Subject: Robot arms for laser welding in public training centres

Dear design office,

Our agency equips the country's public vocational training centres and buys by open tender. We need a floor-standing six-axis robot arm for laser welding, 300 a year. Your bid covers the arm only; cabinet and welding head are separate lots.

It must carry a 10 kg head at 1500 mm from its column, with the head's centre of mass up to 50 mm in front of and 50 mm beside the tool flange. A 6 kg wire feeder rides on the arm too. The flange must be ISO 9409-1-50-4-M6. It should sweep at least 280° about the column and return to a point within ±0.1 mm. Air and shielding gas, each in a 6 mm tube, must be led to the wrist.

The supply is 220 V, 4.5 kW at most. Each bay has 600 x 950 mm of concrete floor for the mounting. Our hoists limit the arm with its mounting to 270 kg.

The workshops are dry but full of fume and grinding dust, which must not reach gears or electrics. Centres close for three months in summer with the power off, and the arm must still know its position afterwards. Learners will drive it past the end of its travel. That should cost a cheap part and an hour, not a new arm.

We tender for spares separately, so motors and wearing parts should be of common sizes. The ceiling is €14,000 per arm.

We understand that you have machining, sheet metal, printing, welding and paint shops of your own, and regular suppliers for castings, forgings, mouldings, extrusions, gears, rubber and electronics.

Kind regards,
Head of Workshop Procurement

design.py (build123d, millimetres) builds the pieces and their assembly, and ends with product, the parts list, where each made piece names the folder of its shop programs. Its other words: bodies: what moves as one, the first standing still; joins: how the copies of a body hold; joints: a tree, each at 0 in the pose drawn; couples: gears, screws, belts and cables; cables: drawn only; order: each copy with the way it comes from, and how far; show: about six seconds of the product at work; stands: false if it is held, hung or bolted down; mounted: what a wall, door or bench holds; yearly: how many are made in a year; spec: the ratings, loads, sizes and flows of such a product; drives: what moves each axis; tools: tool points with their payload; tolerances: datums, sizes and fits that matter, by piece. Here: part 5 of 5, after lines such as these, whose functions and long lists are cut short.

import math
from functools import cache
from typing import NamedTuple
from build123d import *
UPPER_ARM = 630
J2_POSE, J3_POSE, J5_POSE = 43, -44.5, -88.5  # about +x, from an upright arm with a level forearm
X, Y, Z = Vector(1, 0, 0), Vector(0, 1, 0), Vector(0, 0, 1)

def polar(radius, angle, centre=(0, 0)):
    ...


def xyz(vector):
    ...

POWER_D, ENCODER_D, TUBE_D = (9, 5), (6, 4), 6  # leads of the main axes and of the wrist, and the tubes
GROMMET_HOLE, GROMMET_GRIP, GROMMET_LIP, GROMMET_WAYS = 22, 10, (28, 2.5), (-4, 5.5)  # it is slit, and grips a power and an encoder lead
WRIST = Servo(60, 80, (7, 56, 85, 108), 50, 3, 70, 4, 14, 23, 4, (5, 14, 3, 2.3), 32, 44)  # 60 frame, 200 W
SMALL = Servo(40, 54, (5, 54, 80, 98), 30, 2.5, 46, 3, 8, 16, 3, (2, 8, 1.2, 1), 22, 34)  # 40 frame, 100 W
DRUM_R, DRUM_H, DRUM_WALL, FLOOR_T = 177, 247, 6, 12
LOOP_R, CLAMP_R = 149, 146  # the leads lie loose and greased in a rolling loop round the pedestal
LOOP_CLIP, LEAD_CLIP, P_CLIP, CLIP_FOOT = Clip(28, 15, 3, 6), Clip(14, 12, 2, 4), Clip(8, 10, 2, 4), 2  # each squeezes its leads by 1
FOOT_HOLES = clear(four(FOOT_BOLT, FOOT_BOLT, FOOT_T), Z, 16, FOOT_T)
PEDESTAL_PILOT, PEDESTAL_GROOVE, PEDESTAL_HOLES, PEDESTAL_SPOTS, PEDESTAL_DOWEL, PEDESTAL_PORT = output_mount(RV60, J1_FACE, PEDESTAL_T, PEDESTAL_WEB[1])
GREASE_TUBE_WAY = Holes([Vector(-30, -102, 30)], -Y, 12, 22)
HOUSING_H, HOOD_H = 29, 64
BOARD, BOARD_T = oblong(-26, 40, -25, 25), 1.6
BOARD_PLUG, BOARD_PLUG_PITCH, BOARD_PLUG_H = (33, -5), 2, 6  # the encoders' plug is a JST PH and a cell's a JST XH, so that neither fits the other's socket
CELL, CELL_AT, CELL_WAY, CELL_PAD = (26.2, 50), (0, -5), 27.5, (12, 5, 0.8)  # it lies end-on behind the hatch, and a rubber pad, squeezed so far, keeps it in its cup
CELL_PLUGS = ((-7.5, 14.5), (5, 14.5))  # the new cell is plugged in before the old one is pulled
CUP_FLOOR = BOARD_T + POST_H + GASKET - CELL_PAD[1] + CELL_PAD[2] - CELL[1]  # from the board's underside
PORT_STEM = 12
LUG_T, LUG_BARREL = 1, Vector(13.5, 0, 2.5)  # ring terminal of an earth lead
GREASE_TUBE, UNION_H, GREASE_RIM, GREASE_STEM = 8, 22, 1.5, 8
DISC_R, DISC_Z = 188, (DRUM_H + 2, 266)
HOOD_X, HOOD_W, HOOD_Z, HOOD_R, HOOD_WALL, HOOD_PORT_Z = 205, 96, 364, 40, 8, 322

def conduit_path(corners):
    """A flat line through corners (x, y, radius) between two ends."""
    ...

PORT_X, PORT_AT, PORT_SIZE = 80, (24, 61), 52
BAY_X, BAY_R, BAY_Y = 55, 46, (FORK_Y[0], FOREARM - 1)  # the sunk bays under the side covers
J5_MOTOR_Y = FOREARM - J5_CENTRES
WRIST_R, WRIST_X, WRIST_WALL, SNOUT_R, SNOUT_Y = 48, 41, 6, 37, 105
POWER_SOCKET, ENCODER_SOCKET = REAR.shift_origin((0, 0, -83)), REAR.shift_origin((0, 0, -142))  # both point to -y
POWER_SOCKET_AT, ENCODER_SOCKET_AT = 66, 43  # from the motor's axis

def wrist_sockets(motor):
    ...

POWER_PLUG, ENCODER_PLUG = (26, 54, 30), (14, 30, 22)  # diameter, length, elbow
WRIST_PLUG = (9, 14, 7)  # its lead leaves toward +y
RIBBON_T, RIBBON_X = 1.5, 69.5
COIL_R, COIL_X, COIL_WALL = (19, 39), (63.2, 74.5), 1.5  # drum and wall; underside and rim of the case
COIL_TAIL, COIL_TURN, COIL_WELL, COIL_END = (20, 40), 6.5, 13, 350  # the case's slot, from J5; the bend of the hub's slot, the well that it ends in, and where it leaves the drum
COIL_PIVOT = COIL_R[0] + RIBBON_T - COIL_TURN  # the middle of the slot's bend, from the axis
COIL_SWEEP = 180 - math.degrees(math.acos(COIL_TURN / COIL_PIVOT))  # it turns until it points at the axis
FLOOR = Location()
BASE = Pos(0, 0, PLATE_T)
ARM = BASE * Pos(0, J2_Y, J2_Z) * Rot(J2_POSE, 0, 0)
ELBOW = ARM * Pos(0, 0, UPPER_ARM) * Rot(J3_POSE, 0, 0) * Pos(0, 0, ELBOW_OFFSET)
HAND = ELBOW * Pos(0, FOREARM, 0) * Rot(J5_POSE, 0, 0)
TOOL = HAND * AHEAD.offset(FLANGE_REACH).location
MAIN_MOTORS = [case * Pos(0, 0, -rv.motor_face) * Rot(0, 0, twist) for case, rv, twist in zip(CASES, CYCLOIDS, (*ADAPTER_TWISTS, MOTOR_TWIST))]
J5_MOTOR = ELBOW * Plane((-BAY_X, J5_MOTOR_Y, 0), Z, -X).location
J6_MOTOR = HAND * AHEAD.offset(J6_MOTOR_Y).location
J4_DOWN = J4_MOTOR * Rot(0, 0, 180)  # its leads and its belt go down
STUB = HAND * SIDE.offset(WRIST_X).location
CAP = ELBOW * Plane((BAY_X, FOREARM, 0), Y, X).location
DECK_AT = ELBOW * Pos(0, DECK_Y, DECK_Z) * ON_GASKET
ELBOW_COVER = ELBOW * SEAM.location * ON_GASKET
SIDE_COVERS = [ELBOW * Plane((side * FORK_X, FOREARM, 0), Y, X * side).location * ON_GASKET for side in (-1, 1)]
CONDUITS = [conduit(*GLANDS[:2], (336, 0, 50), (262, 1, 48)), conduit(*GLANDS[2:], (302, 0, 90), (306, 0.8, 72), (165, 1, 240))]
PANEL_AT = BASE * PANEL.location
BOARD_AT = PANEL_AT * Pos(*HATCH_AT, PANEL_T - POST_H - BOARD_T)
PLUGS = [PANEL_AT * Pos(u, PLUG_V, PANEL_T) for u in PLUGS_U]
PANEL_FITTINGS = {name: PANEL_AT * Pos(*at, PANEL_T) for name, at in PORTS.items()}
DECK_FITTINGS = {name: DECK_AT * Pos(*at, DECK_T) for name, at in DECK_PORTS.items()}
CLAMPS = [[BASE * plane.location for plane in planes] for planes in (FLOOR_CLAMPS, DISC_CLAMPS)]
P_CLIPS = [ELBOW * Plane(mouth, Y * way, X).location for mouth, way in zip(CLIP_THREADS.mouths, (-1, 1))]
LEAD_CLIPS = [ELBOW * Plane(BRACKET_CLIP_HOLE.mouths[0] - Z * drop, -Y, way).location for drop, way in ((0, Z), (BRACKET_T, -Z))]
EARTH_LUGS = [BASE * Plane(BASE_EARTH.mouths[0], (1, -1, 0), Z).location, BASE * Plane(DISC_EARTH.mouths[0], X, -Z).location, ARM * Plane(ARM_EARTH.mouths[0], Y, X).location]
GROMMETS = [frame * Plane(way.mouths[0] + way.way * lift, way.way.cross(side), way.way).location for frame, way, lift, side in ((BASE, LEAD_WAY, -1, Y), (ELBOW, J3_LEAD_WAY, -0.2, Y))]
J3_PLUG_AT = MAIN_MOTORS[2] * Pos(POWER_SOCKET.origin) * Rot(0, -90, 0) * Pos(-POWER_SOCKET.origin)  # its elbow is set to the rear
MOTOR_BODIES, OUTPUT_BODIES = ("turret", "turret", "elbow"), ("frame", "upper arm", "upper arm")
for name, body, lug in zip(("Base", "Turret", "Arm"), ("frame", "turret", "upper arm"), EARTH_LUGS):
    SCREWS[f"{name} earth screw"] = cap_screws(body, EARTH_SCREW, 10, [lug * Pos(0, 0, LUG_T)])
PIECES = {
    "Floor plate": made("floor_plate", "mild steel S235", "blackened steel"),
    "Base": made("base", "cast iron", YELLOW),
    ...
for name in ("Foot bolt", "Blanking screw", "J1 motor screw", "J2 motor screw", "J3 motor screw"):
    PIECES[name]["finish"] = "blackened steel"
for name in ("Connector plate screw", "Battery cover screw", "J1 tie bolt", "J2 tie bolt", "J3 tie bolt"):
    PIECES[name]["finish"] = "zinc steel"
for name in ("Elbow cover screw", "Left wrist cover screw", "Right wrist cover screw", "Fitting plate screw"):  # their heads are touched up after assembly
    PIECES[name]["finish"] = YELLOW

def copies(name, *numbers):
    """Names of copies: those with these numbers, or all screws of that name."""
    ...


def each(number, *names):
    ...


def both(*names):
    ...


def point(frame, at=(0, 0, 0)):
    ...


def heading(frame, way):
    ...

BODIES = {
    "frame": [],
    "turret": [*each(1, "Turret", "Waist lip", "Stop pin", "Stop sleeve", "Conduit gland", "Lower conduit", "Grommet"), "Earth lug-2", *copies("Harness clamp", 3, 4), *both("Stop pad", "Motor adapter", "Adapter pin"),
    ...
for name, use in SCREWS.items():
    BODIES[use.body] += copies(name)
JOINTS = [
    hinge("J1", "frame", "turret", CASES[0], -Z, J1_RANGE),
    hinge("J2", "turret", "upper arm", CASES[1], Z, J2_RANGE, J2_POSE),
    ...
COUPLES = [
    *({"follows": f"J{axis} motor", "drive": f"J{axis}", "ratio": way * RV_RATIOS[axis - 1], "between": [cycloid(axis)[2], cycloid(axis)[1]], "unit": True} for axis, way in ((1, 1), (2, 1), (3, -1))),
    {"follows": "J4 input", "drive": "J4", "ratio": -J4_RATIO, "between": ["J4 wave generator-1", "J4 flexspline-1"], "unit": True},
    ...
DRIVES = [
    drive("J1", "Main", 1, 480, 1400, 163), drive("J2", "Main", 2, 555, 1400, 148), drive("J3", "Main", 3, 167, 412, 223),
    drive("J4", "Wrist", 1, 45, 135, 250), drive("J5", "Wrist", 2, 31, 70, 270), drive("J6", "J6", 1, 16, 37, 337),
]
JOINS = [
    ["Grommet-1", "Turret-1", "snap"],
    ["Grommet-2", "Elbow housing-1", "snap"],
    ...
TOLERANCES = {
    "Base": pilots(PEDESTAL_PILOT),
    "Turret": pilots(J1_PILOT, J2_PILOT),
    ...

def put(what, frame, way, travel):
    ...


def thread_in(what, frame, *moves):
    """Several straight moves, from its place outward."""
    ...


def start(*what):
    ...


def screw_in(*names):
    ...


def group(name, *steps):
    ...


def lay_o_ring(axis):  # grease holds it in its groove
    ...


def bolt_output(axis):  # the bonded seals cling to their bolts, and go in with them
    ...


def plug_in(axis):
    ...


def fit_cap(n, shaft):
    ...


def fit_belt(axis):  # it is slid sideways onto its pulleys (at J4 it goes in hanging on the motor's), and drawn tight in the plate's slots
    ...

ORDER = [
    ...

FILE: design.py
    # The tool flange is bedded on the J6 output with flange sealant.
    group("forearm", start("Forearm-1"), put("Wrist body-1", ELBOW, Y, 130), put("@J5 reducer", ELBOW, -X, 50), *screw_in("J5 flange screw", "J5 hub screw"),
          put("@J6 motor", HAND, Y, 160), put("@J6 reducer", HAND, Y, 40), *screw_in("J6 case screw"), put("J6 lip seal-1", HAND, Y, 15), put("Tool flange-1", HAND, Y, 15), *screw_in("Tool flange screw, thread lock"),
          put("Stub shaft-1", ELBOW, X, 35), *screw_in("Stub shaft screw"), put("@bearing cap", ELBOW, X, 40), *screw_in("Bearing cap screw"),
          put("Coil case-1", ELBOW, X, 30), *screw_in("Coil case screw, thread lock"), put("Coil hub-1", ELBOW, X, 45),
          put("@J5 motor", ELBOW, -X, 140), fit_belt("J5"), *fit_cap(2, "J5 rotor"), *fit_cap(3, "J5 input"), *screw_in("J5 plate screw, thread lock"),
          put("@J4 reducer", ELBOW, -Y, 20), *screw_in("J4 flange screw")),
    group("elbow", start("Elbow housing-1"), put("@J3 reducer", ELBOW, X, 70), *screw_in("J3 case bolt", "J3 drain plug"), put("@J3 motor", ELBOW, -X, 130), *screw_in("J3 motor screw"), plug_in(3),
          put("Conduit gland-4", ELBOW, X, 20), put("Grommet-2", GROMMETS[1], Z, 18), put("J4 lip seal-1", ELBOW, Y, 15), put("@forearm", ELBOW, Y, 120), *screw_in("J4 hub screw"), put("@J4 motor", ELBOW, -Y, 170), fit_belt("J4"), *screw_in("J4 plate screw, thread lock")),
    group("elbow stop pin", start("Elbow stop pin-1"), put("Elbow stop sleeve-1", ARM, X, 80)),
    group("upper arm", start("Upper arm-1"), put("@elbow stop pin", ARM, -X, 40), *screw_in("Elbow pin screw, thread lock"), lay_o_ring(2), lay_o_ring(3), put(both("Grease nipple"), ARM, X, 80)),
    *(group(f"hub cover {n}", start(f"Hub cover-{n}"), put(f"Conduit gland-{n + 1}", ARM, X, 20)) for n in (1, 2)),
    group("connector plate", start("Connector plate-1"), put(copies("Stand-off", 1, 2, 3, 4), PANEL_AT, Z, 25), put("Battery board-1", PANEL_AT, -Z, 10), put("Cell cup-1", PANEL_AT, -Z, 10), *screw_in("Board screw"),
          *(put(each(1, f"{plug} housing", f"{plug} insert"), PANEL_AT, Z, 20) for plug in ("Plug", "Signal plug")), *screw_in("Plug screw"),
          put(each(1, "Air fitting", "Release ring"), PANEL_AT, Z, 20), put(each(1, "Gas coupler", "User socket", "Grease bulkhead"), PANEL_AT, Z, 20), put(copies("Port nut", 1, 2, 3, 4), PANEL_AT, -Z, 15),
          put("Blanking plug-1", PANEL_AT, Z, 15)),
    group("battery cover", start("Battery cover-1"), put("Cell pad-1", PANEL_AT, -Z, 10)),
    start("Floor plate-1"), *(put(copies(name, 1, 2, 3, 4), FLOOR, Z, 50) for name in ("Floor anchor", "Anchor washer", "Anchor nut")),
    put("@waist", FLOOR, Z, 50), *(thread_in(bolt, FLOOR, 50 * Z, X * math.copysign(150, p.X)) for bolt, p in zip(copies("Foot bolt"), FOOT_HOLES.mouths)),
    put("@upper arm", ARM, X, 30), *bolt_output(2),
    put("@elbow", ARM, -X, 40), *bolt_output(3),
    # The rest of the loom is drawn through conduits, hub covers, arm and J4 here, while all covers are off.
    put("Earth lug-3", ARM, X, 80), *screw_in("Arm earth screw"), put(both("P-clip"), ELBOW, X, 30), *screw_in("Clip screw"),
    group("lead bracket", start("Lead bracket-1"), *(put(f"Lead clip-{n}", place, Z, 20) for n, place in enumerate(LEAD_CLIPS, 1)), *screw_in("Lead clip screw"), put("Lead clip nut-1", ELBOW, -Z, 20)),
    thread_in("@lead bracket", ELBOW, -8 * Y, 3 * Z, -170 * Y), *screw_in("Lead bracket screw, thread lock"),
    put("Connector gasket-1", PANEL_AT, Z, 10), put("@connector plate", PANEL_AT, Z, 40), *screw_in("Connector plate screw"),
    put("Cell-1", PANEL_AT, Z, 60), put("Battery gasket-1", PANEL_AT, Z, 10), put("@battery cover", PANEL_AT, Z, 10), *screw_in("Battery cover screw"),
    put(both("Hub gasket"), ARM, X, 10), put("@hub cover 1", ARM, X, 20), put("@hub cover 2", ARM, X, 20), *screw_in("Lower hub cover screw", "Upper hub cover screw"),
    put(each(1, "Lower conduit", "Upper conduit"), ARM, X, 20),
    put("Fitting gasket-1", DECK_AT, Z, 10), put("@fitting plate", DECK_AT, Z, 20), *screw_in("Fitting plate screw", "Blanking screw"),
    *(put(f"{piece}-{n}", place, Z, 30) for n, place in enumerate(SIDE_COVERS, 1) for piece in ("Wrist gasket", "Wrist cover")), *screw_in("Left wrist cover screw", "Right wrist cover screw"),
    put("Elbow gasket-1", ELBOW_COVER, Z, 60), put("Elbow cover-1", ELBOW_COVER, Z, 60), *screw_in("Elbow cover screw"),
    put(each(1, "Plug hood", "Hood insert", "Plug gland"), PANEL_AT, Z, 30), put(each(1, "Signal plug hood", "Signal hood insert", "Signal plug gland"), PANEL_AT, Z, 30),
    put(each(1, "Plug lever", "Signal plug lever"), PANEL_AT, Y, 100), put(each(2, "Plug lever", "Signal plug lever"), PANEL_AT, -Y, 40),  # they come on the housings and swing over the hoods
]


# ---------------------------------------------------------------- harness
# The cabinet, which is left out, holds the mains breaker, the fused supplies, the six amplifiers with their overload trips,
# and the two-channel stop circuit, whose contactors cut the amplifiers' mains and the brake supply.
# Motor rail: 220 V three-phase from the amplifiers, through plug 1. J1, J2, J3: 6 A, 18 A peak, on its 40 A contacts, 4 x 1.5 mm2 each.
# J4, J5: 1.6 A, 4.9 A peak; J6: 1.1 A, 3.3 A peak; on its 10 A contacts, 4 x 0.5 mm2 each.
# Brake rail: 24 V 3.5 A from one relay output for each axis, through plug 2, on a pair in each power cable. J1, J2, J3: 0.8 A; J4, J5, J6: 0.3 A. The user socket takes the brake release box.
# Encoder rail: 5 V 0.1 A for each axis from its amplifier, with an RS-485 pair, through plug 2, in each encoder cable.
# Battery rail: 3.3 V, 0.3 mA, from the 3.6 V lithium cell through a diode and 100 ohms, to the insert of plug 2 and on a pair in each encoder cable.
# Earth: from the leading contact of plug 1, a lead of 2.5 mm2 runs to screws in base, turret and upper arm; each power cable's earth core
# ends on its motor's frame, and those of J3, J5 and J6 earth elbow, forearm and wrist through their unpainted seats.
# Air, 6 bar, and welding gas run in 6 mm tubes from the connector plate to the fitting plate; their valves are outside the arm.
# The leads are robot cable with polyurethane jackets and thin ETFE walls (cores of 2.0 over 1.5 mm2, 1.3 over 0.5 mm2); where those of the wrist twist, they are loose cores in a braid.
# Leads and tubes of the wrist part at in-line plugs behind the lead bracket, so that the J4 belt comes off, and those of J6 again in the right bay; they are drawn in one length
# The harness is held on both sides of each joint: by the clamps at J1, the glands at J2 and J3, the lead bracket's clip and the P-clips at J4, and the coil's case and hub at J5.
def ways(body, frame, *stations):
    return [(body, Vector(point(frame, at)), Vector(heading(frame, way))) for at, way in stations]


def strand(route, radius, angle, side=None):
    """One lead of a bundle: the route, moved off its middle without twisting."""
    before, side, out = route[0][2], side or Plane(Vector(), z_dir=route[0][2]).x_dir, []
    for body, at, way in route:
        side -= (before + way) * (side.dot(way) / (1 + before.dot(way)))
        out.append((body, at + (side * math.cos(math.radians(angle)) + way.cross(side) * math.sin(math.radians(angle))) * radius, way))
        before = way
    return out


def branch(trunk, route, radius, angle, side=None):
    """A strand of a route that carries on from a trunk."""
    return strand(trunk + route, radius, angle, side)[len(trunk):]


def cable(d, finish, route):
    return {"d": d, "finish": finish, "through": [[body, xyz(at), xyz(way)] for body, at, way in route]}


def round_drum(angle, z, turn):
    return (*polar(LOOP_R, angle), z), (*polar(1, angle + 90 * turn), 0)


def rolling_bend(turned):
    radius = (LOOP_Z[1] - LOOP_Z[0]) / 2
    ahead, up = polar(1, turned)
    angle = LOOP_BEND + math.degrees(radius * up / LOOP_R)
    return (*polar(LOOP_R, angle), LOOP_Z[0] + radius * (1 - ahead)), (*polar(ahead, angle + 90), up)


def through_clamps(end):
    return [way for clamp in CLAMPS[end] for way in ways(("frame", "turret")[end], clamp, (LOOP_CLIP.ring(), -X))]


def along_conduit(body, n, count=10):
    place, path = CONDUITS[n][0], conduit_path(CONDUITS[n][1])
    return ways(body, place, *((path @ (k / count), path % (k / count)) for k in range(count + 1)))


# The bend rolls half as far as the waist turns, from 52 to 217 degrees, and so stays between the clamps' ends.
# Each lead bends by itself: the large ones, side by side in the neutral layer, to 11 diameters (9 with the curve round the pedestal)
LOOP_BEND, LOOP_Z = 134, (FLOOR_T + LOOP_CLIP.ring().Z, DISC_Z[0] - LOOP_CLIP.ring().Z)
WAIST_LOOP = [
    *ways("frame", BASE, ((14, -186, 46), (0.1, 1, -0.35))), *through_clamps(0), *ways("frame", BASE, *(round_drum(a, LOOP_Z[0], 1) for a in (-25, 15, 55, 95)), rolling_bend(0), rolling_bend(45)),
    *ways("turret", BASE, rolling_bend(90), rolling_bend(135), rolling_bend(180), *(round_drum(a, LOOP_Z[1], -1) for a in (103, 72))), *through_clamps(1),
    *ways("turret", BASE, ((141, 38, 230), (0.25, -1, 0)), ((144, -7, 274), Z)),
]
LAY = {  # radius and angle of each line in the clamped bundle
    "power": [(9, 180), (0, 0), (9, 0), (9.3, 270), (12.1, 215), (12.1, 325)], "encoder": [(7.5, 127), (7.5, 53), (10, 90), (11.6, 35), (11.6, 145), (12.1, 115)],
    "air": [(7.5, 233)], "gas": [(7.5, 307)], "earth": [(12.1, 65)],
}
TO_ARM = [*ways("turret", BASE, ((192, 0, HOOD_PORT_Z), X)), *along_conduit("turret", 0), *ways("upper arm", ARM, ((180, 0, 0), -X))]
TO_ELBOW = [
    *TO_ARM, *ways("upper arm", ARM, ((128, 0, 52), Z), ((122, 0, 200), Z), ((106, 0, 480), Z), ((119, 0, 560), (0.15, 0, 1)), ((132, 0, 616), (0.6, 0, 0.8)), ((162, 0, UPPER_ARM), X)),
    *along_conduit("elbow", 1), *ways("elbow", ELBOW, ((72, *PORT_AT), -X)),
]
THROUGH_J4 = [
    *ways("elbow", ELBOW, ((40, 15, 21), (-0.1, -0.65, -0.75)), ((18, 4, 2), (-0.9, 0.3, -0.3))), *ways("elbow", LEAD_CLIPS[0], (LEAD_CLIP.ring(4), -X)),
    *ways("elbow", ELBOW, ((0, 76, 0), Y)), *ways("forearm", ELBOW, ((0, 186, 0), Y), ((0, 400, 0), Y)),
]


def round_waist(line, axis=1):
    return strand(WAIST_LOOP, *LAY[line][axis - 1], X)


def lead(n, axis):
    """From plug n to the top of the riser: the power or the encoder lead of an axis."""
    return [*from_plug(n, axis), *round_waist(("power", "encoder")[n], axis)]


def to_forearm(k):
    return [*strand(TO_ELBOW, 8.5, 40 * k), *branch(TO_ELBOW, THROUGH_J4, 4.5, 60 * k - 50)]


def from_plug(plug, k):
    """Leaves the back of a plug's insert at the place of axis k."""
    return ways("frame", PLUGS[plug], ((8 * (-1) ** k, 8 * k - 28, 2), -Z))


def main_plug(axis, frame, socket, at, size, angled=True):
    d, length, elbow = size
    tail = (socket.offset(at + length - d / 2).origin + Z * elbow, -Z) if angled else (socket.offset(at + length + 10).origin, Y)
    return ways(MOTOR_BODIES[axis - 1], frame, tail)


def power_plug(axis):
    return main_plug(axis, (*MAIN_MOTORS[:2], J3_PLUG_AT)[axis - 1], POWER_SOCKET, POWER_SOCKET_AT, POWER_PLUG, axis != 2)


def encoder_plug(axis):
    return main_plug(axis, MAIN_MOTORS[axis - 1], ENCODER_SOCKET, ENCODER_SOCKET_AT, ENCODER_PLUG)


def wrist_plug(body, frame, motor, n):
    return ways(body, frame * wrist_sockets(motor)[n], ((0, WRIST_PLUG[1] / 2, -WRIST_PLUG[2] / 2), -Y))


def lug(n, way):
    return ways(("frame", "turret", "upper arm")[n], EARTH_LUGS[n], (LUG_BARREL, (X + Z) * way))


def through_grommet(body, k, n):
    return ways(body, GROMMETS[k], *(((GROMMET_WAYS[n], 0, z), Z) for z in (-GROMMET_GRIP - GROMMET_LIP[1], GROMMET_LIP[1])))


def pair(route, n, trunk=(), angle=0, side=None):
    """The power lead or the encoder lead of a main axis, side by side."""
    return branch(list(trunk), route, (3, 4.5)[n], angle + 180 * n, side)


def over_j3_motor(n):
    power, encoder = (through_grommet("elbow", 1, k)[1] for k in (0, 1))
    return pair(J3_LOOP, n, [power], 0, (power[1] - encoder[1]).normalized())


def off_riser(route, n):
    return pair(route, n, WAIST_LOOP[-1:], 250, X)


J1_LEADS = ways("turret", BASE, ((127, -1, 312), (-0.65, 0.2, 0.75)), ((91, 12, 337), (-0.85, 0.5, 0.25)), ((57, 57, 356), (-0.55, 0.7, 0.45)), ((14, 69, 402), (-0.65, 0, 0.75)),
                ((-28, 56, 452), (-0.75, -0.5, 0.45)), ((-62, -10, 452), (0, -0.95, -0.3)))
J2_LEADS = ways("turret", BASE, ((128, 5, 308), (-0.7, 0.2, 0.65)), ((91, 21, 326), (-0.8, 0.55, 0.15)), ((58, 68, 330), (-0.55, 0.8, 0)), ((5, 100, 331), (-1, 0.15, 0)))
J2_LOOP = ways("turret", BASE, ((-146, 130, 284), (-0.45, 0.35, -0.8)), ((-190, 172, 200), (-0.5, 0.45, -0.7)), ((-222, 206, 174), (-0.55, 0.85, 0.05)), ((-234, 238, 212), (0.1, 0.15, 1)), ((-205, 214, 272), (0.7, -0.45, 0.55)))
J3_LEADS = [*ways("elbow", ELBOW, ((41, -2, 30), (0.2, -0.6, -0.75)), ((-4, 7, -26), (-0.9, 0.3, 0.3))), *ways("elbow", LEAD_CLIPS[1], (LEAD_CLIP.ring(), -X)),
            *ways("elbow", ELBOW, ((-32, 77, -28), (0.1, 1, -0.2)))]  # between clip and grommet they pass 13 from the belt
J3_LOOP = ways("elbow", ELBOW, ((-94, 97, -79), (-0.85, -0.35, 0.4)), ((-138, 47, -64), (-0.6, -0.8, 0.1)), ((-168, -6, -71), (-0.3, -0.9, -0.35)), ((-173, -54, -124), (0.1, -0.45, -0.9)))
J3_BRAKE_LOOP = ways("elbow", MAIN_MOTORS[2], ((0, -57, -68), Z), ((-12, -78, -54), (-0.6, -0.8, 0)), ((-40, -103, -65), (-0.2, -0.35, -0.9)), ((-30, -107, -76), X))
J4_LEADS = ways("elbow", ELBOW, ((36, 7, 48), (-0.15, -0.65, -0.75)), ((25, -28, 7), (-0.7, -0.7, -0.15)))
J5_MOTOR_PLACE = ELBOW * Pos(0, J5_MOTOR_Y, 0)
PAST_J5_MOTOR = [[*ways("forearm", J5_MOTOR_PLACE, ((22, -63, side * 18), (0.25, 1, side * 0.15)), ((36, -32, side * 27), (0.7, 0.7, 0)), ((54, -19, side * 28), (0.8, 0.6, 0)), ((65, 10, side * 28), Y)),
                  *ways("forearm", clip, (P_CLIP.ring(), -X * side))] for side, clip in zip((1, -1), P_CLIPS)]
J5_LEADS = ways("forearm", J5_MOTOR_PLACE, ((65, 80, 8), (0.2, 0, -1)), ((66, 58, -11), (-0.1, -1, 0)))
COIL_STEPS, CORES_D = 12, (4, 3)  # from the hub on, the cores of each lead are a loose bundle


def coil_mouth(n):
    return ways("forearm", CAP, ((-COIL_TAIL[1], (n + 0.5) * RIBBON_T - COIL_R[1], RIBBON_X - BAY_X), X))


def hub_slot(n, share):
    angle = COIL_END + share * COIL_SWEEP
    return ways("wrist", STUB, ((*polar(COIL_TURN + (0.5 - n) * RIBBON_T, angle, polar(COIL_PIVOT, COIL_END)), RIBBON_X - WRIST_X), (*polar(1, angle + 90), 0)))


def coil(n):
    """A ribbon of J6, from the case's slot, round the drum, and through the hub's slot; it is drawn nearly run out."""
    route, swept = coil_mouth(n), 360 + (COIL_END + J5_POSE + 90) % 360
    for k in range(COIL_STEPS):
        share, angle = k / COIL_STEPS, swept * k / COIL_STEPS - 90
        packed = 2 * RIBBON_T * swept / 360
        free = COIL_R[1] - COIL_R[0] - 2 * RIBBON_T - packed
        radius = COIL_R[1] - (n + 0.5) * RIBBON_T - packed * share - free * math.sin(max(2 * share - 1, 0) * math.pi / 2) ** 2
        lean = 7 * math.sin(max(2 * share - 1, 0) * math.pi)
        route += ways(("forearm", "wrist")[2 * k >= COIL_STEPS], CAP, ((*polar(radius, angle), RIBBON_X - BAY_X), (*polar(1, angle + 90 + lean), 0)))
    return route + [way for share in (0, 0.5, 1) for way in hub_slot(n, share)]


def to_j6_motor(n):
    side = (-2, 2)[n]
    return [*hub_slot(n, 1), *ways("wrist", STUB, ((0, side, 14), -Z), ((0, side, 0), -Z)), *ways("wrist", HAND, ((26.5, -18, 2 * side), -Y)), *wrist_plug("wrist", J6_MOTOR, SMALL, n)]


RUBBER, EARTH = "black rubber", "#7fae2b plastic"
CABLES = [
    cable(POWER_D[0], RUBBER, [*lead(0, 1), *off_riser(J1_LEADS, 0), *ways("turret", BASE, ((-56, -69, 383), (0, -0.6, -0.8)), ((-26, -96, 351), (0.9, -0.4, 0.05))), *power_plug(1)]),
    cable(ENCODER_D[0], RUBBER, [*lead(1, 1), *off_riser(J1_LEADS, 1), *ways("turret", BASE, ((-29, -60, 425), (0.85, -0.45, -0.25))), *encoder_plug(1)]),
    cable(POWER_D[0], RUBBER, [*lead(0, 2), *off_riser(J2_LEADS, 0), *through_grommet("turret", 0, 0), *pair(J2_LOOP, 0), *ways("turret", BASE, ((-160, 159, 288), (0.75, -0.65, -0.1))), *power_plug(2)]),
    cable(ENCODER_D[0], RUBBER, [*lead(1, 2), *off_riser(J2_LEADS, 1), *through_grommet("turret", 0, 1), *pair(J2_LOOP, 1),
                                 *ways("turret", BASE, ((-146, 196, 320), (0.5, -0.2, 0.8)), ((-135, 181, 368), (-0.05, -0.45, 0.9))), *encoder_plug(2)]),
    cable(POWER_D[0], RUBBER, [*lead(0, 3), *TO_ELBOW, *pair(J3_LEADS, 0, TO_ELBOW, 60), *through_grommet("elbow", 1, 0), *over_j3_motor(0),
                               *ways("elbow", ELBOW, ((-157, -94, -169), (0.45, -0.6, -0.65)), ((-129, -101, -192), (0.8, 0.35, -0.45))), *power_plug(3)]),
    cable(ENCODER_D[0], RUBBER, [*lead(1, 3), *strand(TO_ELBOW, 8.5, 240), *pair(J3_LEADS, 1, TO_ELBOW, 60), *through_grommet("elbow", 1, 1), *over_j3_motor(1),
                                 *ways("elbow", ELBOW, ((-156, -70, -167), (0.8, -0.05, -0.6)), ((-125, -48, -181), (0.1, 1, 0))), *encoder_plug(3)]),
    *(cable(d[1], RUBBER, [*lead(n, 4), *strand(TO_ELBOW, 8.5, 280 + 40 * n), *branch(TO_ELBOW, J4_LEADS, 2.5, 210 + 180 * n), *wrist_plug("elbow", J4_DOWN, WRIST, n)]) for n, d in enumerate((POWER_D, ENCODER_D))),
    *(cable(d[1], RUBBER, [*lead(n, 5), *to_forearm(n), *strand(PAST_J5_MOTOR[0] + J5_LEADS, 2, 180 * n), *wrist_plug("forearm", J5_MOTOR, WRIST, n)]) for n, d in enumerate((POWER_D, ENCODER_D))),
    *(cable(d[1], RUBBER, [*lead(n, 6), *to_forearm(2 + n), *strand(PAST_J5_MOTOR[1], 2, 180 * n), *coil_mouth(n)]) for n, d in enumerate((POWER_D, ENCODER_D))),
    *(cable(RIBBON_T, RUBBER, coil(n)) for n in (0, 1)),
    *(cable(d, RUBBER, to_j6_motor(n)) for n, d in enumerate(CORES_D)),
    *(cable(TUBE_D, finish, [*ways("frame", PANEL_FITTINGS[name], (-Z * PORT_STEM, -Z)), *round_waist(name), *to_forearm(k),
                             *ways("forearm", DECK_FITTINGS[name], ((0, -50, -38), (0, 1, 0.1)), ((0, -22, -33), Y), (-Z * PORT_STEM, Z))])
      for name, finish, k in (("air", "blue plastic", 4), ("gas", "black plastic", 5))),
    *(cable(1.3, finish, ways("frame", BOARD_AT, ((x, CELL_AT[1] + 7, CUP_FLOOR + CELL[1] + 0.7), Y), ((x, CELL_PLUGS[0][1], BOARD_T + 7), -Z)))
      for finish, x in (("red plastic", CELL_PLUGS[0][0]), ("black plastic", CELL_PLUGS[0][0] + 2.5))),
    *(cable(1.3, finish, [*ways("frame", BOARD_AT, ((BOARD_PLUG[0], y, BOARD_T + BOARD_PLUG_H), Z), ((40, y, 15), X), ((48, y, 4), (0.1, 0, -1))), *ways("frame", PANEL_AT, ((30, 128 + y, -48), X)), *ways("frame", PLUGS[1], ((0, 33 + y, 2), Z))])
      for finish, y in (("red plastic", BOARD_PLUG[1]), ("black plastic", BOARD_PLUG[1] - BOARD_PLUG_PITCH))),
    cable(4, RUBBER, [*ways("frame", PANEL_FITTINGS["socket"], (-Z * PORT_STEM, -Z)), *ways("frame", PANEL_AT, ((20, 40, -48), (1, 0.2, 0))), *ways("frame", PLUGS[1], ((0, -28, 2), Z))]),
    cable(6, RUBBER, [*ways("frame", PLUGS[1], ((-10, 28, 2), -Z)), *ways("frame", PANEL_AT, ((42, 116, -12), -X)), *ways("frame", PLUGS[0], ((10, 28, 2), Z))]),  # the brake pairs cross to their power cables
    *(cable(1.3, finish, strand(J3_BRAKE_LOOP, 0.7, angle, X)) for finish, angle in (("red plastic", 0), ("black plastic", 180))),  # the brake pair of J3 parts from its power cable at the plug
    cable(4, EARTH, [*ways("frame", PLUGS[0], ((-10, -28, 2), -Z)), *ways("frame", BASE, ((8, -205, 28), (0, 1, -0.4))), *lug(0, -1)]),
    cable(4, EARTH, [*lug(0, 1), *ways("frame", BASE, ((4, -163, 24), (0.8, 0.2, 0.55))), *round_waist("earth")[1:-2], *ways("turret", BASE, ((136, -22, 226), (-0.15, -0.9, 0.4))), *lug(1, -1)]),
    cable(4, EARTH, [*lug(1, 1), *ways("turret", BASE, ((134, -46, 240), (0.4, 0.9, 0)), ((140, -18, 268), (0.1, 0.2, 1))), *strand(TO_ARM, 11.3, 20),
                     *ways("upper arm", ARM, ((128, 34, -18), (-0.8, 0.3, -0.5))), *lug(2, -1)]),
    cable(GREASE_TUBE, "white plastic", [*ways("frame", PANEL_FITTINGS["grease"], (-Z * PORT_STEM, -Z)), *ways("frame", BASE, (GREASE_TUBE_WAY.mouths[0] - Y * 12, Y), ((-30, -75, 30), Y), ((-8, -4, 105), (0.2, 0.15, 1))),
                                         *ways("frame", BASE, (PEDESTAL_PORT.mouths[0] - Z * UNION_H, Z))]),
    *(cable(18, "dark grey plastic", [*ways("frame", plug, (Z * (HOUSING_H + HOOD_H + 28), Z)), *ways("frame", FLOOR, *floor)])
      for plug, floor in zip(PLUGS, ((((90, -500, 45), (0.9, -0.2, -0.35)), ((260, -470, 9), (0.9, 0.4, 0))), (((125, -510, 40), (0.7, -0.6, -0.4)), ((280, -555, 9), X))))),
]


product = {
    "name": "Six-axis laser welding robot arm",
    "yearly": 300,
    "pieces": PIECES,
    "bodies": BODIES,
    "joins": JOINS,
    "tolerances": TOLERANCES,
    "joints": JOINTS,
    "couples": COUPLES,
    "drives": DRIVES,
    "tools": [{"on": "Tool flange-1", "at": point(TOOL), "payload_kg": 10}],
    "cables": CABLES,
    "order": ORDER,
    "show": [
        {"move": {"J1": -35, "J2": -60, "J3": 35, "J5": 25}, "seconds": 1.5},
        {"move": {"J2": -75, "J3": 35, "J4": 25, "J5": 45, "J6": -90}, "seconds": 0.8},
        {"move": {"J1": 30, "J4": -25, "J6": 90}, "seconds": 1.8, "steady": True},
        {"move": {"J2": -35, "J3": 55, "J4": 90, "J5": 125, "J6": 270}, "seconds": 1},
        {"move": {"J1": 0, "J2": 0, "J3": 0, "J4": 0, "J5": 0, "J6": 0}, "seconds": 1.3},
    ],
    "stands": False,
    "mounted": ["Floor plate-1", *copies("Floor anchor", 1, 2, 3, 4)],
    "spec": {"grams": 240000, "volts": 220, "watts": 4500},
}
